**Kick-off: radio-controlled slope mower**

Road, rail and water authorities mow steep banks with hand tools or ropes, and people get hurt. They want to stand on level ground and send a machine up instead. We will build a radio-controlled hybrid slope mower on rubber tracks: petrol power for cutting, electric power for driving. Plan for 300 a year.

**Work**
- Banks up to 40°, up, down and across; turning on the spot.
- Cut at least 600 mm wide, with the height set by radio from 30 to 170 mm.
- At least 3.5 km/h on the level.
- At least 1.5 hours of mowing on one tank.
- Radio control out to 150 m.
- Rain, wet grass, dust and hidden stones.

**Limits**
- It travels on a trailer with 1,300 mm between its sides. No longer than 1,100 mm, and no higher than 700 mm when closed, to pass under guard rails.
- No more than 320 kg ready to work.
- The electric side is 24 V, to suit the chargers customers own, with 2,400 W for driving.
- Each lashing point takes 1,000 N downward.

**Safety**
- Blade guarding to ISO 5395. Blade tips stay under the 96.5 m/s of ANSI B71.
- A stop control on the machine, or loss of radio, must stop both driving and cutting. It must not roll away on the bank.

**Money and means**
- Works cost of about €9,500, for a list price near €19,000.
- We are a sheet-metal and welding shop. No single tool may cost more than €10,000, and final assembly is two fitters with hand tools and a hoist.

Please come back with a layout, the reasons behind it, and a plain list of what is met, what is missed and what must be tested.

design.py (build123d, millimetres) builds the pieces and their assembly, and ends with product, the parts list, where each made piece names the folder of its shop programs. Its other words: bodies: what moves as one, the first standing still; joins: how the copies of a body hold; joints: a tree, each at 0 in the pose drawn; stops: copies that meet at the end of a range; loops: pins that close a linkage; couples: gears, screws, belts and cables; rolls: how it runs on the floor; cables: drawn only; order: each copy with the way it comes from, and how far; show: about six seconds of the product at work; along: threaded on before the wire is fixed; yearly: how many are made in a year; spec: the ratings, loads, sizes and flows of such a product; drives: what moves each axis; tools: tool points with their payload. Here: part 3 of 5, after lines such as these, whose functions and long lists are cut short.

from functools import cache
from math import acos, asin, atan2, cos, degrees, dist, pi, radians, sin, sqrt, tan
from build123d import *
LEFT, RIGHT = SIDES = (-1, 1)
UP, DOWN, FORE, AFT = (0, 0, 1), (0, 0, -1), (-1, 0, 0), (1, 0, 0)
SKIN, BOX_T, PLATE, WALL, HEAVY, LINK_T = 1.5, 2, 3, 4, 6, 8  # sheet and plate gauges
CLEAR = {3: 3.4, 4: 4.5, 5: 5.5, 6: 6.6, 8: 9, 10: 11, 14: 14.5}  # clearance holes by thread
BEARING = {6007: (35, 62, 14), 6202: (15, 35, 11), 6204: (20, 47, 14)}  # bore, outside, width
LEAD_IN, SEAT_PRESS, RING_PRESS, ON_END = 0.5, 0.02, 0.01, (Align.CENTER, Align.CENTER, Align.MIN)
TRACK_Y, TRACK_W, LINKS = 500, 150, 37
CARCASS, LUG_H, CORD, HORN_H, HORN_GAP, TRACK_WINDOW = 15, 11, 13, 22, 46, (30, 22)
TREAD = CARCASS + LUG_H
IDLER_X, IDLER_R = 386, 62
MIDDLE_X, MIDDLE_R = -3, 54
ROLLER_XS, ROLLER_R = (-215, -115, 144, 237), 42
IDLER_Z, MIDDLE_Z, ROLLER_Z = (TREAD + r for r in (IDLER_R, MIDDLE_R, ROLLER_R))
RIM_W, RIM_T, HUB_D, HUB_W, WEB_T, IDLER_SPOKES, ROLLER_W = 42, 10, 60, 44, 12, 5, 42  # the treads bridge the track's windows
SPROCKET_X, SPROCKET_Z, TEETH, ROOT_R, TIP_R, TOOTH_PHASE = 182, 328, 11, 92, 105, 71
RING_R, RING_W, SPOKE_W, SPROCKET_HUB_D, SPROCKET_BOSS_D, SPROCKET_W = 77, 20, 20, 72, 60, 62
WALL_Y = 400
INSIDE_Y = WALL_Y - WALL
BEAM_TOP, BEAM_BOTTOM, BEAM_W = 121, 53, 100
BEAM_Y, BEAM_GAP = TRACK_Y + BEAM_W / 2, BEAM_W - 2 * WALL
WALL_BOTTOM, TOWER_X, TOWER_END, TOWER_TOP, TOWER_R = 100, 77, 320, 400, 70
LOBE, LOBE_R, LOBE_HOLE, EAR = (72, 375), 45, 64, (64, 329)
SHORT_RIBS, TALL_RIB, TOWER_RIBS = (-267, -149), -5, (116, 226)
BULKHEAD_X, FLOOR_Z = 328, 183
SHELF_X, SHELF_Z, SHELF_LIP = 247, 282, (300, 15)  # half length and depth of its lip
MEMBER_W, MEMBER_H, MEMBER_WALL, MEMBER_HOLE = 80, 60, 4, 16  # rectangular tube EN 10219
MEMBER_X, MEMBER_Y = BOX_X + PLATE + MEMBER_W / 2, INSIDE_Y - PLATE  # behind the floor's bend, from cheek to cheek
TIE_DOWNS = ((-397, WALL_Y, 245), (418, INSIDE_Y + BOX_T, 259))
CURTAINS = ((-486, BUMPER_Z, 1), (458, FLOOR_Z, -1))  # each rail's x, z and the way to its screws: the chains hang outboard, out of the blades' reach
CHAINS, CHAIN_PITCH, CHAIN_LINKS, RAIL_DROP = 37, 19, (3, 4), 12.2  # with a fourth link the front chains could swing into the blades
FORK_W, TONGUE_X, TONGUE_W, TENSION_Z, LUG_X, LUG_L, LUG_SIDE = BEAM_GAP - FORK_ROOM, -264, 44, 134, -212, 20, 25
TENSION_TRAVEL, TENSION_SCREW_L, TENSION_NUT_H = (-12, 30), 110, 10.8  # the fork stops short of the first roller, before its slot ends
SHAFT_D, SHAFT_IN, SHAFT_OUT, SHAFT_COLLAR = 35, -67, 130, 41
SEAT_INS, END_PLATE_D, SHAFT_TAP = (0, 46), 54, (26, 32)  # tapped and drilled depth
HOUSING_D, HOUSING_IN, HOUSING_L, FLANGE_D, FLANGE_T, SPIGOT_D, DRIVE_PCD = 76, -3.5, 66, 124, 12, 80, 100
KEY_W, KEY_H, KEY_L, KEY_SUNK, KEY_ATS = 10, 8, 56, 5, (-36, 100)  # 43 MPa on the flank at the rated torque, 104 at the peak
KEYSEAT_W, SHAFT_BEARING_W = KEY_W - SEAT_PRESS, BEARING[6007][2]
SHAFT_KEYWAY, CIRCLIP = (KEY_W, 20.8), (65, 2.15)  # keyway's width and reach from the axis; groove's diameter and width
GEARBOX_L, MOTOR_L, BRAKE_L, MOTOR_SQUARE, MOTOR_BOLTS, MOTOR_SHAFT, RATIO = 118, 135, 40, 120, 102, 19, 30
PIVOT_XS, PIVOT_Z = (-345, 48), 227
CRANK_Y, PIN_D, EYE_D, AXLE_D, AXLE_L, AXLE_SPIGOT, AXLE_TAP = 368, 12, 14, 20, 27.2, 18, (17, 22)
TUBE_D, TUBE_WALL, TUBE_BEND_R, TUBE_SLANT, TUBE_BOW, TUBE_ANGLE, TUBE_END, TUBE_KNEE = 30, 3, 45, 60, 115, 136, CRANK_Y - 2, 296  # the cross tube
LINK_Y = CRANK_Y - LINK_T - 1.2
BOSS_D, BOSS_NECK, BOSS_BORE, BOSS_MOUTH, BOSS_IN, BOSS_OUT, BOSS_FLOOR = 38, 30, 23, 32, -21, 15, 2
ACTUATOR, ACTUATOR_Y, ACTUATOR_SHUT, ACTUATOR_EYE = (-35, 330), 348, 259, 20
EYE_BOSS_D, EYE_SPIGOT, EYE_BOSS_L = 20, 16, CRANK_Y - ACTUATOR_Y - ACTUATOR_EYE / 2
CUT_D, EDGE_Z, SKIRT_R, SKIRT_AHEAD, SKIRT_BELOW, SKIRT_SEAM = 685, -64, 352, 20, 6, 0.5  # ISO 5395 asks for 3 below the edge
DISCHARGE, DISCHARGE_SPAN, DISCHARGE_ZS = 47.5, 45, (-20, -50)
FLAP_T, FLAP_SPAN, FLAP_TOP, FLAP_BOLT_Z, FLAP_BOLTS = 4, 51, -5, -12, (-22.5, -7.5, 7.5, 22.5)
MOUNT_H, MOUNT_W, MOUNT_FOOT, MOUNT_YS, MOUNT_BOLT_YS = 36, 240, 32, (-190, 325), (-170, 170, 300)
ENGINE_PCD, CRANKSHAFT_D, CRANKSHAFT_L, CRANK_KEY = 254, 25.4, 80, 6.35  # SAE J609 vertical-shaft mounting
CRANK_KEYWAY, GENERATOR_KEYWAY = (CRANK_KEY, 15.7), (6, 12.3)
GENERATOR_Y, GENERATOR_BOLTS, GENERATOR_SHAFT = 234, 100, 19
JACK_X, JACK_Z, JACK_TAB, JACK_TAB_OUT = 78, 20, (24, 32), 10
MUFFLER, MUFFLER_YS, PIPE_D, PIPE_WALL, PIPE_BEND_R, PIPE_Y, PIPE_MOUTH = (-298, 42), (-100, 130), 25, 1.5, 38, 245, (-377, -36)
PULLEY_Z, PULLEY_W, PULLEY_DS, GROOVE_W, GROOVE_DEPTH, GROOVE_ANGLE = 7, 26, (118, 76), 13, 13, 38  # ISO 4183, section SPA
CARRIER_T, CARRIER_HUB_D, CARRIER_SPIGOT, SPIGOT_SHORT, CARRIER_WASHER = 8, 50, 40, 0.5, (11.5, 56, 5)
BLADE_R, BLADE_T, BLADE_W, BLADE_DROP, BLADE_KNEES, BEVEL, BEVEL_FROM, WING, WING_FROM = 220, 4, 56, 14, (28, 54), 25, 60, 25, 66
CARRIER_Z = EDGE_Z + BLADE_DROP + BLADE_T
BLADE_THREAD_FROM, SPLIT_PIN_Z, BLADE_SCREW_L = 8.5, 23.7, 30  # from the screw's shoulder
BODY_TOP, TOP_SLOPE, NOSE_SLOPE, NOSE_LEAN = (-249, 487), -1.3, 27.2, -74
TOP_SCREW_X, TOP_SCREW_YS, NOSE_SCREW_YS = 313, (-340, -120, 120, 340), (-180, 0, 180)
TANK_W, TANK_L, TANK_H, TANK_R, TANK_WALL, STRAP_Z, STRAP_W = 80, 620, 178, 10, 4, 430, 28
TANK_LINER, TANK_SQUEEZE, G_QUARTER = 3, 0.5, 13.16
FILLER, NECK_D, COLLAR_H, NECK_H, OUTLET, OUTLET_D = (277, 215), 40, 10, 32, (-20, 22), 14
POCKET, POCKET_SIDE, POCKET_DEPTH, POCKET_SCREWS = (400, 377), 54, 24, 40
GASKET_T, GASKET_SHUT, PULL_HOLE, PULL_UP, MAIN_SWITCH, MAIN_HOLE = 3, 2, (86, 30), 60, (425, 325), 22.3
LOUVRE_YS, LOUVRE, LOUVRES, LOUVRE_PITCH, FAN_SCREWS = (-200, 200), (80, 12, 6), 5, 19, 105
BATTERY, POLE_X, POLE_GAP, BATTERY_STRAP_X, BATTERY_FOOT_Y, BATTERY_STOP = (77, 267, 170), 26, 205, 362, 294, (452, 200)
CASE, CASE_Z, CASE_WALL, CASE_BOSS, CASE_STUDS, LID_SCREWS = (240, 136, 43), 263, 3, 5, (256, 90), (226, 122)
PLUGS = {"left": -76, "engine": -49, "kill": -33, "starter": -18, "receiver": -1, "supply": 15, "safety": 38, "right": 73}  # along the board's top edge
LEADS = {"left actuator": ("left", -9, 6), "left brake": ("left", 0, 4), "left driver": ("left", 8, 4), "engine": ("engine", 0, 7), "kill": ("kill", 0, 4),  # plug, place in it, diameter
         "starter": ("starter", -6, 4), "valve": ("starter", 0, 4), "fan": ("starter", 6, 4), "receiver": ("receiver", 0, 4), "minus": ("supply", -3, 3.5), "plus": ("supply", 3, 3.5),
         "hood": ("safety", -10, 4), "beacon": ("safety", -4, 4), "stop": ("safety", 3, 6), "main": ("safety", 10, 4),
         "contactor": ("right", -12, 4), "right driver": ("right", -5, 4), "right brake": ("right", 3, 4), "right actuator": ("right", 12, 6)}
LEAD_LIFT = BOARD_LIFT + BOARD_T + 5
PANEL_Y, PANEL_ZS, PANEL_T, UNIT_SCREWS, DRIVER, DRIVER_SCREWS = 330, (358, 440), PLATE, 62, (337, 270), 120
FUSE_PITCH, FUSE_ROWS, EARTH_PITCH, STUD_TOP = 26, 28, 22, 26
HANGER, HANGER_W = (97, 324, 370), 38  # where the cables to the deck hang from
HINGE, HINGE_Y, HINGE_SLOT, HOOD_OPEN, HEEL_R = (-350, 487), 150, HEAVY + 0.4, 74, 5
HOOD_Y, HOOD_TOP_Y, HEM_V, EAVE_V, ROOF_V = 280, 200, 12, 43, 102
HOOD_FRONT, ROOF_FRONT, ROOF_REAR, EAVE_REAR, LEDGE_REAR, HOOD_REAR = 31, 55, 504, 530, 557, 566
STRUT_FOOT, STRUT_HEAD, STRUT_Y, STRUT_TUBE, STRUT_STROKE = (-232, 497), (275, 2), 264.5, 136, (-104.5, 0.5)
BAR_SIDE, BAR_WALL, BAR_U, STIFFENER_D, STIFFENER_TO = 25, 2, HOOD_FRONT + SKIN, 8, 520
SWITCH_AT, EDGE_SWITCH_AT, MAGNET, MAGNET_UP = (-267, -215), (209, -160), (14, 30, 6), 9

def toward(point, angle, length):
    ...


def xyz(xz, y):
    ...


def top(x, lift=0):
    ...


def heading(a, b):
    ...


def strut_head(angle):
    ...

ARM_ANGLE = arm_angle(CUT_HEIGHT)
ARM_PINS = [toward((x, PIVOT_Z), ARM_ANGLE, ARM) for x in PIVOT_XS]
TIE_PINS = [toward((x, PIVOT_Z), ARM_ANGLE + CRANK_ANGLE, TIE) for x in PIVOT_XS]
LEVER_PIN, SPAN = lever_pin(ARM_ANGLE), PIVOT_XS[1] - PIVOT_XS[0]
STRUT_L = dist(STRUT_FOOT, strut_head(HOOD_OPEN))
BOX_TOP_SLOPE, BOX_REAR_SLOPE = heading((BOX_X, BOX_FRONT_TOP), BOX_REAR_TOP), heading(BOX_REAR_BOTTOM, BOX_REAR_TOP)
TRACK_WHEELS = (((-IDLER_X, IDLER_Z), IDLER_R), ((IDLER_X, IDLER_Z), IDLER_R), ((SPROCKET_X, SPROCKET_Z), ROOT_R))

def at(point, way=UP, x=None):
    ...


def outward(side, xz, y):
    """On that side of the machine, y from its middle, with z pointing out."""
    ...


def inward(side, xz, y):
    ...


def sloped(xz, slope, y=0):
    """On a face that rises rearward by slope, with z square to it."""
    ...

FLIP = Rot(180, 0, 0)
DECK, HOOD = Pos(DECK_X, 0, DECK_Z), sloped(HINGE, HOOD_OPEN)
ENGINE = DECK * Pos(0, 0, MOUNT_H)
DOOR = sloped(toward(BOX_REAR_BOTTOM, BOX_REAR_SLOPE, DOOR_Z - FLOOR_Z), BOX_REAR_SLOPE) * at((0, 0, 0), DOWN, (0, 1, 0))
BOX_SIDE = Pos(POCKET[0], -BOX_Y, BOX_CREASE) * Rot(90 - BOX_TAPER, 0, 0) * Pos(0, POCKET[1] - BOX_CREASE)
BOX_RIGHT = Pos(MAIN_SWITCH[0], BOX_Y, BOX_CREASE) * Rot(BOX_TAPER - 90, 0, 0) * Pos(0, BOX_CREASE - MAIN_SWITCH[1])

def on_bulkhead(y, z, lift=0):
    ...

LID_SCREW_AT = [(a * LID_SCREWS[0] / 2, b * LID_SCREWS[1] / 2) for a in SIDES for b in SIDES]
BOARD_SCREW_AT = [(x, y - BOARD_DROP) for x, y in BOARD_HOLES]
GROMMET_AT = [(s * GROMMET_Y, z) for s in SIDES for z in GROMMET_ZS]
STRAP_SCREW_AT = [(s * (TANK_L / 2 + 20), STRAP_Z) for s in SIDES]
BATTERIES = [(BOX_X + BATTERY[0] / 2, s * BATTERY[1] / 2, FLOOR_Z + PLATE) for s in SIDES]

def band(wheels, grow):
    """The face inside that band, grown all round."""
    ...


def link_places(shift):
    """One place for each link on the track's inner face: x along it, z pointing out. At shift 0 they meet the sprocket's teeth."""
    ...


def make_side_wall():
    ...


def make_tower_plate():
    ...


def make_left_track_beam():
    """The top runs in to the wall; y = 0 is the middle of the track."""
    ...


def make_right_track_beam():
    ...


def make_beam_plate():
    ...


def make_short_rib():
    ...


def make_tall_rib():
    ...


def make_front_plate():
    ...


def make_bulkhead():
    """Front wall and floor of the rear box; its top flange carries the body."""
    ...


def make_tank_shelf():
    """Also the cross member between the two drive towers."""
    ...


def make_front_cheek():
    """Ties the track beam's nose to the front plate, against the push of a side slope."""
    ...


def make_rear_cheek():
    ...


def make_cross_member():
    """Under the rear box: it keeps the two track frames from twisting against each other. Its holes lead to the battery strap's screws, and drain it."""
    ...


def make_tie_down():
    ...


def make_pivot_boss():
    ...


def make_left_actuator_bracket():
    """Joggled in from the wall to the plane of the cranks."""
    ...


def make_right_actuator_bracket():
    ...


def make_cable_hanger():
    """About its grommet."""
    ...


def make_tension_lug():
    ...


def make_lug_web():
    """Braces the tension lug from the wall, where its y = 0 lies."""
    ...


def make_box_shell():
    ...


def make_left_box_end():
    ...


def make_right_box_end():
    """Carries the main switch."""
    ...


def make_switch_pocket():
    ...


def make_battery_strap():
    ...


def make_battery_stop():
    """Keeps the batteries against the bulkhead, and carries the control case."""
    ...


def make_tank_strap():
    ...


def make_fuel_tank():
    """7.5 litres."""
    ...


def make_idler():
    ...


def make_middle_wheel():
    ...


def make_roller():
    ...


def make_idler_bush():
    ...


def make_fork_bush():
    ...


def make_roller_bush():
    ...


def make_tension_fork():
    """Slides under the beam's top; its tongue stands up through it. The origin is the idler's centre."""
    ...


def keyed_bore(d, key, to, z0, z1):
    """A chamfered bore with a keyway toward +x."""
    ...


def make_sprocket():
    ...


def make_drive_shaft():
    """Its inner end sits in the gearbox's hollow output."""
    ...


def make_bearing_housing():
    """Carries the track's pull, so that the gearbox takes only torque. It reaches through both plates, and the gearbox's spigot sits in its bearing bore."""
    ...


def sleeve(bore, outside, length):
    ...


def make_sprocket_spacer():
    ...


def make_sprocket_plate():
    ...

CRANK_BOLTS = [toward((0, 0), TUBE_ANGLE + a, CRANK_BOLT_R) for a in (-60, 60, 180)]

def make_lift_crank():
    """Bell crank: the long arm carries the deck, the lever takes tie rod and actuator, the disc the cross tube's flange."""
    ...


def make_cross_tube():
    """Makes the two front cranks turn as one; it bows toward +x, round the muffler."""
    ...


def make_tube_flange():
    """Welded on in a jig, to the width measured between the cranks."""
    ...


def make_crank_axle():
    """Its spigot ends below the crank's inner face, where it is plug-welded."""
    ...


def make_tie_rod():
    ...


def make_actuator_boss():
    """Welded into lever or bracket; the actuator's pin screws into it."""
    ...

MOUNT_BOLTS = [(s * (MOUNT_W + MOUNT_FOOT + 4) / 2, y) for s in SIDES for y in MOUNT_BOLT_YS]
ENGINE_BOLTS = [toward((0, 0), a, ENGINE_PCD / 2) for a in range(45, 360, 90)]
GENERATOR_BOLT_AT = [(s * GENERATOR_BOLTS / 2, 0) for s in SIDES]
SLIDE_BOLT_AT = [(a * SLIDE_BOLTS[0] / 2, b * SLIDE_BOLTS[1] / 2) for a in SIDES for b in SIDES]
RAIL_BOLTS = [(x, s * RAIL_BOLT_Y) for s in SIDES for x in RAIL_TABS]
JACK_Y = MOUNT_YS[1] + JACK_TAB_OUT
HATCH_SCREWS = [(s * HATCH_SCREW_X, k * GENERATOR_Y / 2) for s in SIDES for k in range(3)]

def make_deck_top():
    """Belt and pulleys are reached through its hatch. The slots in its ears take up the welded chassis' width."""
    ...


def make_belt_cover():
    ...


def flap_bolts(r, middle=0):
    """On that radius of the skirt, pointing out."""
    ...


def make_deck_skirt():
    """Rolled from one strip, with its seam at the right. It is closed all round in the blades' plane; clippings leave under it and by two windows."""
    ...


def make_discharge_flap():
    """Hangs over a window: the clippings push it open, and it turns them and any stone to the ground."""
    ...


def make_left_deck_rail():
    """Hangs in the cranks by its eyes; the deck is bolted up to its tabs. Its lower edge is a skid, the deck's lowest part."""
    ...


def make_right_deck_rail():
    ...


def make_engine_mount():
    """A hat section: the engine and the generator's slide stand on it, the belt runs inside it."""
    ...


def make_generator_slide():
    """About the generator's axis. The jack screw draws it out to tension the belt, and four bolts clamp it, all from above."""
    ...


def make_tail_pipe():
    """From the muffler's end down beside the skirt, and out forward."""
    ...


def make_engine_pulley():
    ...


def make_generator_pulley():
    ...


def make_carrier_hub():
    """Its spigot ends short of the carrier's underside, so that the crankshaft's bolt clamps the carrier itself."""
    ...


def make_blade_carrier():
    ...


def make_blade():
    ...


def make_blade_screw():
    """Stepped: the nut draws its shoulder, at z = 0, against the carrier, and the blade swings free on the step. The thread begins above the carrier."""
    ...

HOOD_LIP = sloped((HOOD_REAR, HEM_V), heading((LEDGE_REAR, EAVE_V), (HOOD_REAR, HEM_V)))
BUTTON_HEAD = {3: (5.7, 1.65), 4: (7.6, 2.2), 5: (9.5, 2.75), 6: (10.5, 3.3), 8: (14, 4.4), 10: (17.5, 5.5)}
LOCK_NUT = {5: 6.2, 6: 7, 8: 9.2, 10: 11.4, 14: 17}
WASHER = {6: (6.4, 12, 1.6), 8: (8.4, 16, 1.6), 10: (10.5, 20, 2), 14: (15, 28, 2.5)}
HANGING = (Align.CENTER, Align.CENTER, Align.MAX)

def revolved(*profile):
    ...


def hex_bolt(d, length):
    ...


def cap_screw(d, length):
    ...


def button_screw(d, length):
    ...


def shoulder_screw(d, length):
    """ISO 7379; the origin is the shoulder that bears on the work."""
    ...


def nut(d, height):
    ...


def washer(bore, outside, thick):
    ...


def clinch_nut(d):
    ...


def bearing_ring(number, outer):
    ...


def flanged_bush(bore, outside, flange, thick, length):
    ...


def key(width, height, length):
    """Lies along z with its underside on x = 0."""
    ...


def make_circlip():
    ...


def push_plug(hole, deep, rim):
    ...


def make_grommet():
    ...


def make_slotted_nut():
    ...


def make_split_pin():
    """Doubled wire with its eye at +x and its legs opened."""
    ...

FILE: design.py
# ---------------------------------------------------------------- Bought units

def make_track():
    """Steel-cored rubber track: a window between each two cores, two rows of guide horns, staggered lugs."""
    def block(base, crest, z0, z1):
        with BuildPart() as frustum:
            for (length, y0, y1), z in ((base, z0), (crest, z1)):
                with BuildSketch(Plane.XY.offset(z)), Locations((0, (y0 + y1) / 2)):
                    Rectangle(length, abs(y1 - y0))
            loft()
        return frustum.part

    edge, gap = TRACK_W / 2, HORN_GAP / 2
    horns = [block((32, s * gap, s * (gap + 18)), (12, s * (gap + 2), s * (gap + 11)), 2, -HORN_H) for s in SIDES]
    lugs = [block((32, s * 14, s * (edge - 0.5)), (14, s * 18, s * (edge - 5)), CARCASS - 3, TREAD) for s in SIDES]
    with BuildPart() as track:
        with BuildSketch(Plane.XZ):
            add(band(TRACK_WHEELS, CARCASS))
            add(band(TRACK_WHEELS, 0), mode=Mode.SUBTRACT)
        extrude(amount=edge, both=True)
        add([p * horn for p in link_places(0.5) for horn in horns] + [p * lug for shift, lug in zip((0.5, 0.15), lugs) for p in link_places(shift)])
        with Locations(link_places(0)):
            Box(*TRACK_WINDOW, 2 * CARCASS + 2, mode=Mode.SUBTRACT)
    return track.part


def make_gearbox_case():
    """Planetary, 30:1."""
    pilot, deep = BEARING[6007][1] / 2 - 0.025, 0.3 - WALL
    with BuildPart() as case:
        add(revolved((0, deep), (pilot - LEAD_IN, deep), (pilot, deep + LEAD_IN), (pilot, 0), (57.5, 0), (57.5, 30), (55, 32), (55, 60), (57.5, 62), (57.5, GEARBOX_L), (0, GEARBOX_L)))
        with BuildSketch(Plane.XY.offset(GEARBOX_L)):
            RectangleRounded(MOTOR_SQUARE, MOTOR_SQUARE, 8)
        extrude(amount=-24)
        add(revolved((0, deep), (26.05, deep), (26.05, 69.9), (42, 69.9), (42, 92.1), (20.05, 92.1), (20.05, GEARBOX_L), (0, GEARBOX_L)), mode=Mode.SUBTRACT)
        with PolarLocations(DRIVE_PCD / 2, 4):
            Hole(10 / 2, 24)
        with Locations((0, 0, GEARBOX_L)), GridLocations(MOTOR_BOLTS, MOTOR_BOLTS, 2, 2):
            Hole(8 / 2, 18)
    return case.part


def make_gearbox_output():
    with BuildPart() as carrier:
        add(revolved((0, -2), (26, -2), (26, 70), (41, 70), (41, 80), (0, 80)))
        add(keyed_bore(SHAFT_D, *SHAFT_KEYWAY, -2, 66), mode=Mode.SUBTRACT)
    return carrier.part


def make_gearbox_input():
    with BuildPart() as sun:
        add(revolved((0, 80.1), (25, 80.1), (25, 92), (20, 92), (20, GEARBOX_L - 2), (0, GEARBOX_L - 2)))
        add(keyed_bore(MOTOR_SHAFT, *GENERATOR_KEYWAY, 86, GEARBOX_L - 2), mode=Mode.SUBTRACT)
    return sun.part


def make_motor_stator():
    with BuildPart() as motor:
        with BuildSketch():
            RectangleRounded(MOTOR_SQUARE, MOTOR_SQUARE, 8)
            with GridLocations(MOTOR_BOLTS, MOTOR_BOLTS, 2, 2):
                Circle(CLEAR[8] / 2, mode=Mode.SUBTRACT)
        extrude(amount=10)
        with BuildSketch():
            Circle(50)
            with PolarLocations(51, 20, 9):
                Rectangle(8, 4)
        extrude(amount=MOTOR_L)
        with Locations((0, 58, 45)):  # terminal box
            Box(40, 22, 44)
        add(revolved((0, 0), (10.05, 0), (10.05, 19.9), (31, 19.9), (31, MOTOR_L - 19.9), (7.05, MOTOR_L - 19.9), (7.05, MOTOR_L), (0, MOTOR_L)), mode=Mode.SUBTRACT)
    return motor.part


def make_motor_rotor():
    r = MOTOR_SHAFT / 2 - 0.01
    with BuildPart() as rotor:
        add(revolved((0, -30), (r, -30), (r, 0), (10, 0), (10, 20), (30, 20), (30, MOTOR_L - 20), (7, MOTOR_L - 20), (7, MOTOR_L + 25), (0, MOTOR_L + 25)))
        with Locations((6, 0, -17)):
            add(key(6, 6, 22))
    return rotor.part


def make_motor_brake():
    return revolved((7.5, 0), (45, 0), (45, 14), (43, 14), (43, BRAKE_L, 5), (0, BRAKE_L), (0, 28), (7.5, 28))


def make_actuator_case():
    """About its rear eye, pointing to -x; the motor lies above the tube."""
    with BuildPart() as case:
        with BuildSketch(Plane.YZ.offset(-14)):
            with Locations((0, 22)):
                SlotCenterToCenter(44, 38, rotation=90)
        extrude(amount=-26)
        for z, r, length in ((0, 18, ACTUATOR_SHUT - 60), (44, 18.5, 92)):
            with Locations(at((-40, 0, z), FORE)):
                Cylinder(r, length, align=ON_END)
        with BuildSketch(Plane.XZ):
            SlotCenterPoint((-8, 0), (0, 0), 22)
            Circle(PIN_D / 2 + 0.03, mode=Mode.SUBTRACT)
        extrude(amount=ACTUATOR_EYE / 2 - 0.1, both=True)
        with Locations(at((-ACTUATOR_SHUT + 195, 0, 0), FORE)):
            Cylinder(11.05, ACTUATOR_SHUT, align=ON_END, mode=Mode.SUBTRACT)
    return case.part


def make_actuator_rod():
    with BuildPart() as rod:
        with Locations(at((14, 0, 0), AFT)):
            Cylinder(11, 180, align=ON_END)
        with BuildSketch(Plane.XZ):
            SlotCenterPoint((6, 0), (0, 0), 20)
            Circle(PIN_D / 2 + 0.03, mode=Mode.SUBTRACT)
        extrude(amount=ACTUATOR_EYE / 2 - 0.1, both=True)
    return rod.part


def make_engine_block():
    """From its mounting face."""
    with BuildPart() as block:
        add(revolved((0, 0), (112, 0), (118, 55), (122, 55), (122, 66), (112, 66), (106, 170), (0, 170)))
        with Locations(ENGINE_BOLTS):
            Cylinder(16, 30, align=ON_END)
        with Locations((-160, 0, 115)):  # barrel and its fins
            Box(140, 96, 90)
            with GridLocations(11, 0, 10, 1):
                Box(3, 134, 108)
        with BuildSketch(Plane((-225, 0, 122), x_dir=(0, 1, 0), z_dir=FORE)):  # valve cover
            RectangleRounded(112, 92, 18)
        extrude(amount=36, taper=8)
        with Locations(at((-190, -44, 100), (0, -1, 0))):  # inlet and carburettor
            Cylinder(17, 105, align=ON_END)
        with Locations((-190, -120, 56)):  # float bowl, with the fuel-cut solenoid
            Cylinder(14, 42, align=ON_END)
        with Locations(at((-45, -95, 30), (0, -1, 0))):  # fuel pump
            Cylinder(22, 41, align=ON_END)
        with Locations(at((58, 85, 50), (1, 1.55, 2.8))):  # oil filler and dipstick, clear of the shroud
            Cylinder(12, 150, align=ON_END)
        add(revolved((0, 0), (17.55, 0), (17.55, 69.9), (72, 69.9), (72, 150.1), (15.05, 150.1), (15.05, 170), (0, 170)), mode=Mode.SUBTRACT)
        with Locations(ENGINE_BOLTS):
            Cylinder(10 / 2, 24, align=ON_END, mode=Mode.SUBTRACT)
    return block.part


def make_engine_shroud():
    with BuildPart() as shroud:
        for z, shrink in ((170, 0), (235, 4), (262, 26)):
            with BuildSketch(Plane.XY.offset(z)):
                add(band([((0, 0), 160), ((-150, 0), 72)], -shrink))
        loft(ruled=True)
        add(revolved((0, 262), (105, 262), (101, 272, 5), (0, 272)))
        with Locations((0, 0, 266)), PolarLocations(66, 24):  # fan screen
            Box(48, 6, 12, align=ON_END, mode=Mode.SUBTRACT)
        with BuildSketch(Plane.XY.offset(122)):  # air cleaner
            with Locations((-112, -175)):
                RectangleRounded(118, 84, 22)
        extrude(amount=108, taper=3)
        add(revolved((0, 170), (100, 170), (100, 225), (0, 225)), mode=Mode.SUBTRACT)
    return shroud.part


def make_crankshaft():
    r, shoulder = CRANKSHAFT_D / 2 - 0.015, PULLEY_Z + PULLEY_W - MOUNT_H
    with BuildPart() as shaft:
        add(revolved((0, -CRANKSHAFT_L), (r, -CRANKSHAFT_L), (r, shoulder), (17.5, shoulder), (17.5, 70), (70, 70), (70, 150), (15, 150), (15, 175), (95, 175), (95, 220), (0, 220)))
        with Locations((r - CRANK_KEY / 2 - 0.2, 0, -42)):
            add(key(CRANK_KEY - SEAT_PRESS, 10, 64), mode=Mode.SUBTRACT)
        with Locations((0, 0, -CRANKSHAFT_L)):
            Hole(11.11 / 2, 32)
    return shaft.part


def make_starter_motor():
    return revolved((0, 0), (30, 0, 6), (30, 92), (24, 98), (24, 130), (0, 130))


def make_muffler():
    start, end = MUFFLER_YS
    with BuildPart() as muffler:
        with Locations(at(xyz(MUFFLER, start), (0, 1, 0))):
            add(revolved((0, 0), (38, 0, 8), (38, end - start, 8), (0, end - start)))
        with Locations(at((-285, 45, 48), AFT)):  # header
            Cylinder(12, 72, align=ON_END)
        with Locations((-224, 36, 48)):
            Cylinder(12.5, 22, align=ON_END)
        with Locations(at(xyz(MUFFLER, end), (0, 1, 0))):  # outlet stub
            add(sleeve(19, PIPE_D - 2 * PIPE_WALL - 0.3, 15))
    return muffler.part


def make_throttle_servo():
    with BuildPart() as servo:
        Box(40, 20, 38, align=HANGING)
        with Locations((10, 0, -38)):
            Cylinder(8, 5, align=HANGING)
    return servo.part


def make_generator_stator():
    with BuildPart() as stator:
        with BuildSketch():
            Circle(60)
            with PolarLocations(61, 24):
                Rectangle(8, 4)
        extrude(amount=120)
        add(revolved((0, 120), (58, 120), (58, 150, 8), (0, 150)))  # rectifier and regulator
        add(revolved((0, 0), (12.55, 0), (12.55, 24.9), (41, 24.9), (41, 100.1), (0, 100.1)), mode=Mode.SUBTRACT)
        with GridLocations(GENERATOR_BOLTS, 0, 2, 1):
            Hole(8 / 2, 20)
    return stator.part


def make_generator_rotor():
    r, shoulder = GENERATOR_SHAFT / 2 - 0.01, PULLEY_Z + PULLEY_W - MOUNT_H - WALL
    with BuildPart() as rotor:
        add(revolved((0, -30), (r, -30), (r, shoulder), (12.5, shoulder), (12.5, 25), (40, 25), (40, 100), (0, 100)))
        with Locations((6, 0, -18)):
            add(key(6 - SEAT_PRESS, 10, 20), mode=Mode.SUBTRACT)
        with Locations((0, 0, -30)):
            Hole(8 / 2, 20)
    return rotor.part


def make_v_belt():
    loop = band([((0, 0), PULLEY_DS[0] / 2), ((0, GENERATOR_Y), PULLEY_DS[1] / 2)], 0).outer_wire()
    r, foot = PULLEY_DS[0] / 2, GROOVE_W / 2 - 10 * tan(radians(GROOVE_ANGLE / 2))
    with BuildPart() as belt:
        with BuildSketch(Plane.YZ):
            Polygon((-r, -GROOVE_W / 2), (10 - r, -foot), (10 - r, foot), (-r, GROOVE_W / 2), align=None)
        sweep(path=loop)
    return belt.part


def strut_eye(length):
    with BuildPart() as eye:
        with BuildSketch(Plane.XZ):
            SlotCenterPoint((0, length / 2), (0, 0), 15)
            Circle(8.04 / 2, mode=Mode.SUBTRACT)
        extrude(amount=7.8, both=True)
    return eye.part


def make_strut_tube():
    return revolved((0, 18), (7, 18), (7, STRUT_TUBE), (4.05, STRUT_TUBE), (4.05, STRUT_TUBE - 6), (6, STRUT_TUBE - 6), (6, 20), (0, 20))


def make_strut_end():
    with BuildPart() as end:
        add(strut_eye(6))
        Cylinder(7.3, 18, align=ON_END)
        Cylinder(8.04 / 2, 20, rotation=(90, 0, 0), mode=Mode.SUBTRACT)
    return end.part


def make_strut_rod():
    piston = STRUT_L + STRUT_STROKE[1] - STRUT_TUBE + 6
    with BuildPart() as rod:
        add(strut_eye(8))
        add(revolved((0, 10), (4, 10), (4, piston), (5.95, piston), (5.95, piston + 5), (0, piston + 5)))
    return rod.part


def make_battery():
    with BuildPart() as battery:
        Box(*BATTERY, align=ON_END)
        fillet(battery.edges().filter_by(Axis.Z), 4)
        chamfer(battery.edges().group_by(Axis.Z)[-1] + battery.edges().group_by(Axis.Z)[0], 2.5)
        with Locations((POLE_X, 0, BATTERY[2])), GridLocations(0, POLE_GAP, 1, 2):  # M6 terminals in wells
            Box(30, 24, 20, mode=Mode.SUBTRACT)
            with Locations((0, 0, -10)):
                Cylinder(6, 4, align=ON_END)
    return battery.part


def unit_foot(width, spacing, x=0):
    with BuildPart() as foot:
        with BuildSketch():
            RectangleRounded(width, spacing + 12, 3)
            with Locations((x, 0)), GridLocations(0, spacing, 1, 2):
                Circle(CLEAR[5] / 2, mode=Mode.SUBTRACT)
        extrude(amount=5)
    return foot.part


def make_motor_driver():
    with BuildPart() as driver:
        add(unit_foot(72, DRIVER_SCREWS, -12))
        Box(72, DRIVER_SCREWS - 16, 32, align=ON_END)
        with Locations((0, 0, 32)), GridLocations(8.6, 0, 9, 1):
            Box(3, DRIVER_SCREWS - 16, 12, align=ON_END)
    return driver.part


def make_receiver():
    with BuildPart() as receiver:
        add(unit_foot(34, UNIT_SCREWS))
        Box(34, 48, 20, align=ON_END)
    return receiver.part

def make_fuse():
    with BuildPart() as holder:
        add(unit_foot(30, UNIT_SCREWS))
        Box(76, 30, 18, align=ON_END)
        with GridLocations(51, 0, 2, 1):
            Cylinder(4, 28, align=ON_END)
    return holder.part


def make_charge_fuse():
    with BuildPart() as holder:
        add(unit_foot(24, UNIT_SCREWS))
        Box(24, 40, 20, align=ON_END)
    return holder.part


def stud_block(pitch, ways, rows):
    with BuildPart() as block:
        add(unit_foot(24, UNIT_SCREWS))
        Box(pitch * ways, 16 + FUSE_ROWS * (rows - 1), 14, align=ON_END)
        with GridLocations(pitch, FUSE_ROWS, ways, rows):
            Cylinder(4, STUD_TOP, align=ON_END)
    return block.part


def make_control_case():
    """Its open side faces the door. The leads leave through the strip in its top wall."""
    length, width, high = CASE
    with BuildPart() as case:
        with BuildSketch():
            RectangleRounded(length, width, 7)
        extrude(amount=high)
        with BuildSketch():
            with Locations([(0, s * CASE_STUDS[1] / 2) for s in SIDES]):
                SlotCenterToCenter(CASE_STUDS[0], 16)
            with GridLocations(*CASE_STUDS, 2, 2):
                Circle(CLEAR[5] / 2, mode=Mode.SUBTRACT)
        extrude(amount=CASE_WALL)
        with BuildSketch(Plane.XY.offset(CASE_WALL)):
            RectangleRounded(length - 2 * CASE_WALL, width - 2 * CASE_WALL, 4)
            with Locations(LID_SCREW_AT):
                Circle(5.5, mode=Mode.SUBTRACT)
        extrude(amount=high, mode=Mode.SUBTRACT)
        with Locations([(*p, CASE_WALL) for p in BOARD_SCREW_AT]):
            add(sleeve(3, 7, CASE_BOSS))
        with Locations([(*p, high) for p in LID_SCREW_AT]):
            Hole(4 / 2, 14)
        add(entry_strip(), mode=Mode.SUBTRACT)
    return case.part


def entry_strip():
    with BuildPart() as strip:
        with BuildSketch(Plane.XZ.offset(-CASE[1] / 2)):
            with Locations((0, LEAD_LIFT)):
                SlotOverall(196, 15)
        extrude(amount=CASE_WALL)
    return strip.part


def make_cable_entry():
    with BuildPart() as strip:
        add(entry_strip())
        for plug, place, d in LEADS.values():
            with Locations(at((PLUGS[plug] + place, CASE[1] / 2, LEAD_LIFT), (0, 1, 0))):
                Hole(d / 2 + 0.1)
    return strip.part


def make_control_lid():
    with BuildPart() as lid:
        with BuildSketch():
            RectangleRounded(*CASE[:2], 7)
            with Locations(LID_SCREW_AT):
                Circle(CLEAR[4] / 2, mode=Mode.SUBTRACT)
        extrude(amount=CASE_WALL)
    return lid.part


def coil_switch(d, length):
    with BuildPart() as switch:
        add(unit_foot(24, UNIT_SCREWS))
        Cylinder(d / 2, length - 14, align=ON_END)
        with Locations((0, 0, length - 14)):
            Box(d, d - 8, 16, align=HANGING)
            with GridLocations(d - 18, 0, 2, 1):
                Cylinder(4, 14, align=ON_END)
    return switch.part


def make_contactor():
    return coil_switch(48, 56)


def make_starter_solenoid():
    return coil_switch(42, 52)


def make_fan():
    with BuildPart() as fan:
        with BuildSketch():
            RectangleRounded(120, 120, 6)
            Circle(57, mode=Mode.SUBTRACT)
            Circle(22)
            with PolarLocations(38, 7):
                Rectangle(44, 10, rotation=25)
            with GridLocations(FAN_SCREWS, FAN_SCREWS, 2, 2):
                Circle(5 / 2, mode=Mode.SUBTRACT)
        extrude(amount=-25)
    return fan.part


def make_charging_socket():
    with BuildPart() as socket:
        with BuildSketch():
            RectangleRounded(POCKET_SCREWS + 9, 38, 6)
            with GridLocations(POCKET_SCREWS, 0, 2, 1):
                Circle(CLEAR[4] / 2, mode=Mode.SUBTRACT)
        extrude(amount=3)
        Cylinder(14, 26, align=HANGING)
        with BuildSketch():
            RectangleRounded(27, 24, 5)
        extrude(amount=16, taper=5)
    return socket.part


def make_main_switch():
    """From the wall's inner face; its neck and key stand out through the wall."""
    with BuildPart() as switch:
        add(revolved((0, -40), (30, -40, 4), (30, 0), (11, 0), (11, 14), (0, 14)))
        Box(8, 20, 34, align=ON_END)
        with Locations((0, 0, -40)), GridLocations(30, 0, 2, 1):  # M10 studs
            Cylinder(5, 20, align=HANGING)
        with GridLocations(0, POCKET_SCREWS, 1, 2):
            Hole(5 / 2, 12)
    return switch.part


def make_beacon_base():
    """Stands level on a wedge that matches the roof."""
    with BuildPart() as base:
        with Locations(Rot(0, BOX_TOP_SLOPE, 0) * Pos(0, 0, 22)):
            Cylinder(36, 40, align=HANGING)
        split(bisect_by=Plane.XY)
        add(revolved((2.5, -12), (6, -12), (6, 1), (2.5, 1)))
    return base.part


def make_beacon_lens():
    ribs = [p for z in (36, 43, 50) for p in ((35.5, z), (34.5, z + 1), (35.5, z + 2))]
    return revolved((33, 22), (37, 22), (37, 28), (35.5, 30), *ribs, (35, 58, 4), (0, 60), (0, 58), (33, 56))


def make_stop_button():
    return revolved((0, -36), (10, -36), (10, -14), (11, -14), (11, 0), (15, 0), (15, 7), (9, 9), (9, 15), (20, 15), (20, 22, 5), (0, 25))


def make_antenna():
    return revolved((2.5, -12), (6, -12), (6, 0), (23, 0), (21, 15, 6), (0, 16), (0, 4), (2.5, 4))


def make_fuel_cap():
    with BuildPart() as cap:
        add(revolved((NECK_D / 2, -13), (26, -13), (26, -3), (37, -3), (37, 10, 3), (0, 11), (0, 0), (NECK_D / 2, 0)))
        with PolarLocations(42, 8):
            Cylinder(9, 30, mode=Mode.SUBTRACT)
    return cap.part


def make_fuel_outlet():
    return revolved((4, -TANK_WALL), (OUTLET_D / 2, -TANK_WALL), (OUTLET_D / 2, 0), (12, 0), (12, 14), (G_QUARTER / 2, 14), (G_QUARTER / 2, 2), (4, 2))


def make_fuel_valve():
    """Its coil stands toward +x."""
    with BuildPart() as valve:
        add(revolved((0, -10), (G_QUARTER / 2, -10), (G_QUARTER / 2, 0), (12, 0), (12, 38), (3.5, 40), (3.5, 56), (0, 56)))
        with Locations(at((8, 0, 20), AFT)):
            Cylinder(14, 40, align=ON_END)
        Hole(4 / 2)
    return valve.part


def make_hood_switch():
    with BuildPart() as switch:
        with BuildSketch():
            RectangleRounded(16, 46, 3)
            with GridLocations(0, 34, 1, 2):
                Circle(CLEAR[5] / 2, mode=Mode.SUBTRACT)
        extrude(amount=5)
        Box(16, 22, 20, align=ON_END)
        with Locations((9, 0, 20)):
            Box(42, 22, 10, align=ON_END)
    return switch.part


def make_edge_switch():
    return revolved((0, 3), (8, 3, 1), (8, 0), (6, 0), (6, -22), (0, -22))


def make_door_pull():
    """Snaps into the door from outside, on sealant."""
    (length, width), (rim, deep) = PULL_HOLE, (12, 12)
    with BuildPart() as pull:
        with BuildSketch():
            RectangleRounded(length + 2 * rim, width + 2 * rim, 4)
        extrude(amount=2)
        Box(length - 0.2, width - 0.2, deep, align=HANGING)
        with BuildSketch(Plane.XZ):
            Polygon(*((s * (length / 2 + grow), z) for s, grow, z in ((-1, 0.4, -SKIN), (-1, -0.1, -6), (1, -0.1, -6), (1, 0.4, -SKIN))), align=None)
        extrude(amount=5, both=True)
        with Locations((0, 0, 2)):
            Box(length - 4, width - 4, deep, align=HANGING, mode=Mode.SUBTRACT)
    return pull.part


# ---------------------------------------------------------------- Places of the copies, left before right

def both(place, xz, y):
    return [place(s, xz, y) for s in SIDES]


def flat(y, xz=(0, 0)):
    return [Pos(*xyz(xz, s * y)) for s in SIDES]


def upright(side, x, y):
    return Pos(x, side * y, BEAM_TOP) * Rot(0, 0, 90 - 90 * side)


def hub(side, xz):
    return outward(LEFT, xz, -side * TRACK_Y)


def faces(wheels, shift=0):
    """Two places on each wheel's axis, pointing to either side."""
    return [at(xyz(xz, s * TRACK_Y + k * shift), (0, k, 0), AFT) for s, xz in wheels for k in SIDES]


FRONT_IDLERS, REAR_IDLERS, MIDDLES = ([(s, xz) for s in SIDES] for xz in ((-IDLER_X, IDLER_Z), (IDLER_X, IDLER_Z), (MIDDLE_X, MIDDLE_Z)))
LARGE_WHEELS, ROLLERS = FRONT_IDLERS + REAR_IDLERS + MIDDLES, [(s, (x, ROLLER_Z)) for s in SIDES for x in ROLLER_XS]
SPROCKET = (SPROCKET_X, SPROCKET_Z)
DRIVES, GEARBOXES = both(outward, SPROCKET, WALL_Y), both(inward, SPROCKET, INSIDE_Y)
MOTORS = [g * Pos(0, 0, GEARBOX_L) * Rot(0, 0, 90 - 90 * s) for s, g in zip(SIDES, GEARBOXES)]
PIVOTS = [(s, (x, PIVOT_Z)) for s in SIDES for x in PIVOT_XS]
LINK_PINS = [(s, p) for s in SIDES for p in ARM_PINS + TIE_PINS]
ACTUATOR_SLOPE, STRUT_TOP = heading(LEVER_PIN, ACTUATOR), strut_head(HOOD_OPEN)
STRUT_SLOPE = heading(STRUT_FOOT, STRUT_TOP)
BLADES = [DECK * Rot(0, 0, a) * Pos(BLADE_R, 0, EDGE_Z) for a in (0, 180)]
BLADE_SCREWS = [p * Pos(0, 0, CARRIER_Z - EDGE_Z) for p in BLADES]
FLAPS = [DECK * Rot(0, 0, s * DISCHARGE) for s in SIDES]
FLAP_SCREWS = [flap * p for flap in FLAPS for p in flap_bolts(SKIRT_R)]
FRONT_CRANKS = sloped((PIVOT_XS[0], PIVOT_Z), ARM_ANGLE)
SLIDE, FLANK_IN = ENGINE * Pos(0, GENERATOR_Y), WALL_Y - SKIN
GENERATOR, SLIDE_SCREWS = SLIDE * Pos(0, 0, WALL), [SLIDE * Pos(*p) for p in SLIDE_BOLT_AT]
RECESS, ISOLATOR, DOOR_LEAF = BOX_SIDE * Pos(0, 0, -BOX_T), BOX_RIGHT * Pos(0, 0, -BOX_T), DOOR * Pos(0, 0, GASKET_SHUT)
CHARGING, BATTERY_STRAP = RECESS * Pos(0, 0, BOX_T - POCKET_DEPTH), Pos(BATTERY_STRAP_X, 0, FLOOR_Z + PLATE) * Rot(0, 0, 90)
FILLER_TOP, TANK_OUTLET = Pos(*FILLER, SHELF_Z + TANK_H + NECK_H), Pos(BULKHEAD_X, 0, SHELF_Z) * at((-TANK_W, *OUTLET), FORE, UP)
VALVE = TANK_OUTLET * Pos(0, 0, 14)
MAGNETS = [at((BAR_U + BAR_SIDE, SWITCH_AT[1], HEM_V + BAR_SIDE / 2), AFT, UP), HOOD_LIP * Pos(-MAGNET_UP, EDGE_SWITCH_AT[1], -SKIN) * FLIP]
RODS = [Pos(x - 2 * way, 0, z - RAIL_DROP + BOX_T + 3) for x, z, way in CURTAINS]
HANGERS = [Pos(HANGER[0], s * HANGER[1], HANGER[2]) * Rot(0, 0, 90 - 90 * s) for s in SIDES]
HATCH = [DECK * Pos(*p) for p in HATCH_SCREWS]
HOOD_BUFFERS = [sloped(top(HINGE[0] + HOOD_REAR - 1), TOP_SLOPE, s * HOOD_TOP_Y) * FLIP for s in SIDES]


def lifted(places, z, flip=False):
    return [p * Pos(0, 0, z) * (FLIP if flip else Pos()) for p in places]


def copies(shape, places):
    return [p * shape for p in places]


if __name__ == "__main__":
    assembly = Compound(children=[
        *copies(make_side_wall(), flat(WALL_Y - WALL / 2)),  # Side wall
        *copies(make_tower_plate(), flat(WALL_Y + HEAVY / 2)),  # Tower plate
        Pos(0, -TRACK_Y) * make_left_track_beam(),  # Left track beam-1
        Pos(0, TRACK_Y) * make_right_track_beam(),  # Right track beam-1
        *copies(make_beam_plate(), flat(TRACK_Y - BEAM_GAP / 2 - WALL / 2)),  # Beam plate
        *copies(make_short_rib(), [upright(s, x, y) for s in SIDES for x, y in (*((x, WALL_Y) for x in SHORT_RIBS), (TOWER_END - 6, WALL_Y + HEAVY))]),  # Short rib
        *copies(make_tall_rib(), [upright(s, x, y) for s in SIDES for x, y in ((TALL_RIB, WALL_Y), *((x, WALL_Y + HEAVY) for x in TOWER_RIBS))]),  # Tall rib
        Pos() * make_front_plate(),  # Front plate-1
        Pos() * make_bulkhead(),  # Bulkhead-1
        Pos() * make_tank_shelf(),  # Tank shelf-1
        *copies(make_front_cheek(), flat(INSIDE_Y - HEAVY / 2)),  # Front cheek
        *copies(make_rear_cheek(), flat(INSIDE_Y - PLATE / 2)),  # Rear cheek
        Pos(MEMBER_X, 0, FLOOR_Z - MEMBER_H / 2) * make_cross_member(),  # Cross member-1
        *copies(make_tie_down(), [outward(s, (x, z), y) * Rot(0, 0, 90 + 90 * s) for s in SIDES for x, y, z in TIE_DOWNS]),  # Tie down
        *copies(make_pivot_boss(), [outward(s, p, WALL_Y) for s, p in PIVOTS]),  # Pivot boss
        Pos() * make_left_actuator_bracket(),  # Left actuator bracket-1
        Pos() * make_right_actuator_bracket(),  # Right actuator bracket-1
        *copies(make_cable_hanger(), HANGERS),  # Cable hanger
        *copies(make_tension_lug(), flat(TRACK_Y, (LUG_X, BEAM_TOP))),  # Tension lug
        *copies(make_lug_web(), [upright(s, LUG_X + LUG_L / 2, WALL_Y) for s in SIDES]),  # Lug web
        Pos() * make_box_shell(),  # Box shell-1
        Pos() * make_left_box_end(),  # Left box end-1
        Pos() * make_right_box_end(),  # Right box end-1
        RECESS * make_switch_pocket(),  # Switch pocket-1
        *copies(push_plug(LOBE_HOLE, 5, 4), both(outward, LOBE, WALL_Y + HEAVY)),  # Tower plug

        *copies(make_track(), flat(TRACK_Y)),  # Track
        *copies(make_idler(), [hub(*w) for w in FRONT_IDLERS + REAR_IDLERS]),  # Idler
        *copies(make_middle_wheel(), [hub(*w) for w in MIDDLES]),  # Middle wheel
        *copies(make_roller(), [hub(*w) for w in ROLLERS]),  # Roller
        *copies(bearing_ring(6204, False), faces(LARGE_WHEELS, HUB_W / 2 - BEARING[6204][2])),  # Wheel bearing inner
        *copies(bearing_ring(6204, True), faces(LARGE_WHEELS, HUB_W / 2 - BEARING[6204][2])),  # Wheel bearing outer
        *copies(bearing_ring(6202, False), faces(ROLLERS, ROLLER_W / 2 - BEARING[6202][2])),  # Roller bearing inner
        *copies(bearing_ring(6202, True), faces(ROLLERS, ROLLER_W / 2 - BEARING[6202][2])),  # Roller bearing outer
        *copies(make_fork_bush(), faces(FRONT_IDLERS)),  # Fork bush
        *copies(make_idler_bush(), faces(REAR_IDLERS + MIDDLES)),  # Idler bush
        *copies(make_roller_bush(), faces(ROLLERS)),  # Roller bush
        *copies(washer(*WASHER[14]), [outward(s, p, BEAM_Y) for s, p in LARGE_WHEELS]),  # Axle washer
        *copies(hex_bolt(14, 120), [outward(s, p, BEAM_Y + WASHER[14][2]) for s, p in LARGE_WHEELS]),  # Axle bolt
        *copies(nut(14, LOCK_NUT[14]), [inward(s, p, BEAM_Y - BEAM_W) for s, p in LARGE_WHEELS]),  # Axle nut
        *copies(washer(*WASHER[10]), [outward(s, p, BEAM_Y) for s, p in ROLLERS]),  # Roller washer
        *copies(hex_bolt(10, 120), [outward(s, p, BEAM_Y + WASHER[10][2]) for s, p in ROLLERS]),  # Roller bolt
        *copies(nut(10, LOCK_NUT[10]), [inward(s, p, BEAM_Y - BEAM_W) for s, p in ROLLERS]),  # Roller nut
        *copies(make_tension_fork(), flat(TRACK_Y, (-IDLER_X, IDLER_Z))),  # Tension fork
        *copies(hex_bolt(12, TENSION_SCREW_L), [at((TONGUE_X + TENSION_SCREW_L, s * TRACK_Y, TENSION_Z), AFT, (0, 1, 0)) for s in SIDES]),  # Tension screw
        *copies(nut(12, TENSION_NUT_H), [at((x, s * TRACK_Y, TENSION_Z), way, (0, 1, 0)) for x, way in ((LUG_X + LUG_L, AFT), (LUG_X, FORE)) for s in SIDES]),  # Tension nut

        *copies(make_gearbox_case(), GEARBOXES),  # Gearbox case
        *copies(make_gearbox_output(), GEARBOXES),  # Gearbox output
        *copies(make_gearbox_input(), lifted(MOTORS, -GEARBOX_L)),  # Gearbox input
        *copies(make_motor_stator(), MOTORS),  # Motor stator
        *copies(make_motor_rotor(), MOTORS),  # Motor rotor
        *copies(make_motor_brake(), lifted(MOTORS, MOTOR_L)),  # Motor brake
        *copies(cap_screw(8, 25), [m * Pos(a * MOTOR_BOLTS / 2, b * MOTOR_BOLTS / 2, 10) for m in MOTORS for a in SIDES for b in SIDES]),  # Motor screw
        *copies(make_bearing_housing(), DRIVES),  # Bearing housing
        *copies(cap_screw(10, 40), [d * Pos(*toward((0, 0), a, DRIVE_PCD / 2), HEAVY + FLANGE_T) for d in DRIVES for a in range(0, 360, 90)]),  # Housing screw
        *copies(make_drive_shaft(), DRIVES),  # Drive shaft
        *copies(bearing_ring(6007, False), [d * Pos(0, 0, z) for d in DRIVES for z in SEAT_INS]),  # Shaft bearing inner
        *copies(bearing_ring(6007, True), [d * Pos(0, 0, z) for d in DRIVES for z in SEAT_INS]),  # Shaft bearing outer
        *copies(make_circlip(), lifted(DRIVES, SEAT_INS[1] + SHAFT_BEARING_W)),  # Circlip
        *copies(key(KEY_W, KEY_H, KEY_L), [d * Pos(SHAFT_D / 2 - KEY_SUNK, 0, z) for d in DRIVES for z in KEY_ATS]),  # Shaft key
        *copies(make_sprocket_spacer(), lifted(DRIVES, SEAT_INS[1] + SHAFT_BEARING_W)),  # Sprocket spacer
        *copies(make_sprocket(), [hub(s, SPROCKET) for s in SIDES]),  # Sprocket
        *copies(make_sprocket_plate(), both(outward, SPROCKET, TRACK_Y + SPROCKET_W / 2)),  # Sprocket plate
        *copies(washer(10.5, 30, 2.5), both(outward, SPROCKET, TRACK_Y + SPROCKET_W / 2 + HEAVY)),  # Sprocket washer
        *copies(cap_screw(10, 30), both(outward, SPROCKET, TRACK_Y + SPROCKET_W / 2 + HEAVY + 2.5)),  # Sprocket screw

        *copies(flanged_bush(AXLE_D, BOSS_BORE + 0.06, 30, 1.5, 20), [outward(s, p, WALL_Y + BOSS_IN) for s, p in PIVOTS]),  # Pivot bush
        *copies(make_lift_crank(), [sloped(p, ARM_ANGLE, s * (CRANK_Y + LINK_T / 2)) for s, p in PIVOTS]),  # Lift crank
        *copies(make_crank_axle(), [outward(s, p, CRANK_Y + LINK_T) for s, p in PIVOTS]),  # Crank axle
        *copies(washer(10.5, 30, 2.5), [outward(s, p, CRANK_Y + LINK_T + AXLE_L) for s, p in PIVOTS]),  # Pivot washer
        *copies(button_screw(10, 16), [outward(s, p, CRANK_Y + LINK_T + AXLE_L + 2.5) for s, p in PIVOTS]),  # Pivot screw
        *copies(push_plug(BOSS_MOUTH, 6, 1), [outward(s, p, WALL_Y + BOSS_OUT) for s, p in PIVOTS]),  # Pivot cap
        FRONT_CRANKS * Rot(0, -TUBE_ANGLE, 0) * make_cross_tube(),  # Cross tube-1
        *copies(make_tube_flange(), [FRONT_CRANKS * p for p in flat(CRANK_Y - LINK_T / 2)]),  # Tube flange
        *copies(hex_bolt(10, 16), [FRONT_CRANKS * inward(s, p, CRANK_Y - LINK_T) for s in SIDES for p in CRANK_BOLTS]),  # Flange bolt
        *copies(make_tie_rod(), flat(LINK_Y + LINK_T / 2, (TIE_PINS[0][0] + SPAN / 2, TIE_PINS[0][1]))),  # Tie rod
        *copies(flanged_bush(PIN_D, EYE_D + 0.04, 20, 1, LINK_T), [inward(s, p, LINK_Y + LINK_T) for s, p in LINK_PINS]),  # Link bush
        *copies(shoulder_screw(PIN_D, 10), [inward(s, p, CRANK_Y) for s, p in LINK_PINS]),  # Link pin
        *copies(nut(10, 8.4), [outward(s, p, CRANK_Y + LINK_T) for s, p in LINK_PINS]),  # Link nut
        *copies(make_actuator_case(), [sloped(ACTUATOR, ACTUATOR_SLOPE, s * ACTUATOR_Y) for s in SIDES]),  # Actuator case
        *copies(make_actuator_rod(), [sloped(LEVER_PIN, ACTUATOR_SLOPE, s * ACTUATOR_Y) for s in SIDES]),  # Actuator rod
        *copies(make_actuator_boss(), [inward(s, p, CRANK_Y) for s in SIDES for p in (LEVER_PIN, ACTUATOR)]),  # Actuator boss
        *copies(shoulder_screw(PIN_D, ACTUATOR_EYE), [inward(s, p, CRANK_Y - EYE_BOSS_L) for s in SIDES for p in (LEVER_PIN, ACTUATOR)]),  # Actuator pin

        DECK * make_deck_top(),  # Deck top-1
        DECK * make_deck_skirt(),  # Deck skirt-1
        *copies(make_discharge_flap(), FLAPS),  # Discharge flap
        *copies(button_screw(6, 20), lifted(FLAP_SCREWS, sqrt((SKIRT_R - PLATE) ** 2 - (BUTTON_HEAD[6][0] / 2) ** 2) - SKIRT_R, True)),  # Flap screw
        *copies(washer(*WASHER[6]), lifted(FLAP_SCREWS, FLAP_T)),  # Flap washer
        *copies(nut(6, LOCK_NUT[6]), lifted(FLAP_SCREWS, FLAP_T + WASHER[6][2])),  # Flap nut
        DECK * make_left_deck_rail(),  # Left deck rail-1
        DECK * make_right_deck_rail(),  # Right deck rail-1
        *copies(washer(*WASHER[10]), [DECK * Pos(*p, -WALL) * FLIP for p in RAIL_BOLTS]),  # Deck washer
        *copies(hex_bolt(10, 16), [DECK * Pos(*p, -WALL - WASHER[10][2]) * FLIP for p in RAIL_BOLTS]),  # Deck bolt
        DECK * Pos(0, 0, -WALL) * make_belt_cover(),  # Belt cover-1
        *copies(clinch_nut(6), HATCH),  # Hatch nut
        *copies(button_screw(6, 12), lifted(HATCH, -WALL - PLATE, True)),  # Hatch screw
        DECK * make_engine_mount(),  # Engine mount-1
        *copies(hex_bolt(8, 20), [DECK * Pos(*p, -WALL) * FLIP for p in MOUNT_BOLTS]),  # Mount bolt
        *copies(nut(8, LOCK_NUT[8]), [DECK * Pos(*p, WALL) for p in MOUNT_BOLTS]),  # Mount nut
        ENGINE * make_engine_block(),  # Engine block-1
        ENGINE * make_engine_shroud(),  # Engine shroud-1
        ENGINE * make_crankshaft(),  # Crankshaft-1
        ENGINE * make_muffler(),  # Muffler-1
        DECK * make_tail_pipe(),  # Tail pipe-1
        ENGINE * Pos(30, -150, 40) * make_starter_motor(),  # Starter motor-1
        ENGINE * Pos(-120, -170, 122) * make_throttle_servo(),  # Throttle servo-1
        *copies(hex_bolt(10, 25), [ENGINE * Pos(*p, -WALL) * FLIP for p in ENGINE_BOLTS]),  # Engine bolt
        GENERATOR * make_generator_stator(),  # Generator stator-1
        GENERATOR * make_generator_rotor(),  # Generator rotor-1
        SLIDE * make_generator_slide(),  # Generator slide-1
        *copies(clinch_nut(6), lifted(SLIDE_SCREWS, -WALL, True)),  # Slide nut
        *copies(washer(*WASHER[6]), lifted(SLIDE_SCREWS, WALL)),  # Slide washer
        *copies(hex_bolt(6, 16), lifted(SLIDE_SCREWS, WALL + WASHER[6][2])),  # Slide bolt
        ENGINE * at((JACK_X, JACK_Y, JACK_Z), (0, 1, 0)) * hex_bolt(6, 70),  # Jack screw-1
        *copies(hex_bolt(8, 20), [SLIDE * Pos(*p) * FLIP for p in GENERATOR_BOLT_AT]),  # Generator bolt
        GENERATOR * Pos(6, 0, -18) * key(6, 6, 20),  # Generator key-1
        DECK * Pos(0, GENERATOR_Y, PULLEY_Z + PULLEY_W / 2) * make_generator_pulley(),  # Generator pulley-1
        DECK * Pos(0, GENERATOR_Y, PULLEY_Z) * FLIP * washer(8.4, 24, 3),  # Pulley washer-1
        DECK * Pos(0, GENERATOR_Y, PULLEY_Z - 3) * FLIP * button_screw(8, 20),  # Pulley bolt-1
        ENGINE * Pos(CRANKSHAFT_D / 2 - CRANK_KEY / 2 - 0.215, 0, -42) * key(CRANK_KEY, CRANK_KEY - 0.2, 64),  # Crankshaft key-1
        DECK * Pos(0, 0, PULLEY_Z + PULLEY_W / 2) * make_engine_pulley(),  # Engine pulley-1
        DECK * Pos(0, 0, PULLEY_Z + PULLEY_W / 2) * make_v_belt(),  # Belt-1
        DECK * Pos(0, 0, CARRIER_Z) * make_carrier_hub(),  # Carrier hub-1
        DECK * Pos(0, 0, CARRIER_Z) * make_blade_carrier(),  # Blade carrier-1
        DECK * Pos(0, 0, CARRIER_Z) * FLIP * washer(*CARRIER_WASHER),  # Carrier washer-1
        DECK * Pos(0, 0, CARRIER_Z - CARRIER_WASHER[2]) * FLIP * hex_bolt(11.11, 32),  # Carrier bolt-1
        *copies(make_blade(), BLADES),  # Blade
        *copies(make_blade_screw(), BLADE_SCREWS),  # Blade screw
        *copies(washer(*WASHER[14]), lifted(BLADE_SCREWS, CARRIER_T)),  # Blade washer

        *copies(make_slotted_nut(), lifted(BLADE_SCREWS, CARRIER_T + WASHER[14][2])),  # Slotted nut
        *copies(make_split_pin(), lifted(BLADE_SCREWS, SPLIT_PIN_Z)),  # Split pin

        Pos(BULKHEAD_X, 0, SHELF_Z) * make_fuel_tank(),  # Fuel tank-1
        TANK_OUTLET * make_fuel_outlet(),  # Fuel outlet-1
        VALVE * make_fuel_valve(),  # Fuel valve-1
        FILLER_TOP * FLIP * sleeve(NECK_D - 2 * TANK_WALL, NECK_D, NECK_H - COLLAR_H),  # Filler neck-1
        FILLER_TOP * make_fuel_cap(),  # Fuel cap-1
        on_bulkhead(0, STRAP_Z, -PLATE) * FLIP * make_tank_strap(),  # Tank strap-1
        Pos(BULKHEAD_X - TANK_W + TANK_SQUEEZE - TANK_LINER / 2, 0, STRAP_Z) * Box(TANK_LINER, TANK_L - 2 * TANK_R, STRAP_W),  # Tank liner-1
        sloped(top(TOP_SCREW_X - 3, -SKIN - PLATE), TOP_SLOPE) * Box(14, 200, 12, align=HANGING),  # Tank pad-1
        *copies(button_screw(6, 10), [on_bulkhead(*p, -PLATE - BOX_T) * FLIP for p in STRAP_SCREW_AT]),  # Strap screw
        *copies(clinch_nut(6), [on_bulkhead(*p) for p in STRAP_SCREW_AT]),  # Strap nut
        *copies(make_grommet(), [on_bulkhead(*p) for p in GROMMET_AT] + HANGERS),  # Grommet
        *copies(make_battery(), [Pos(*p) for p in BATTERIES]),  # Battery
        Pos(0, 0, FLOOR_Z + PLATE) * make_battery_stop(),  # Battery stop-1
        BATTERY_STRAP * make_battery_strap(),  # Battery strap-1
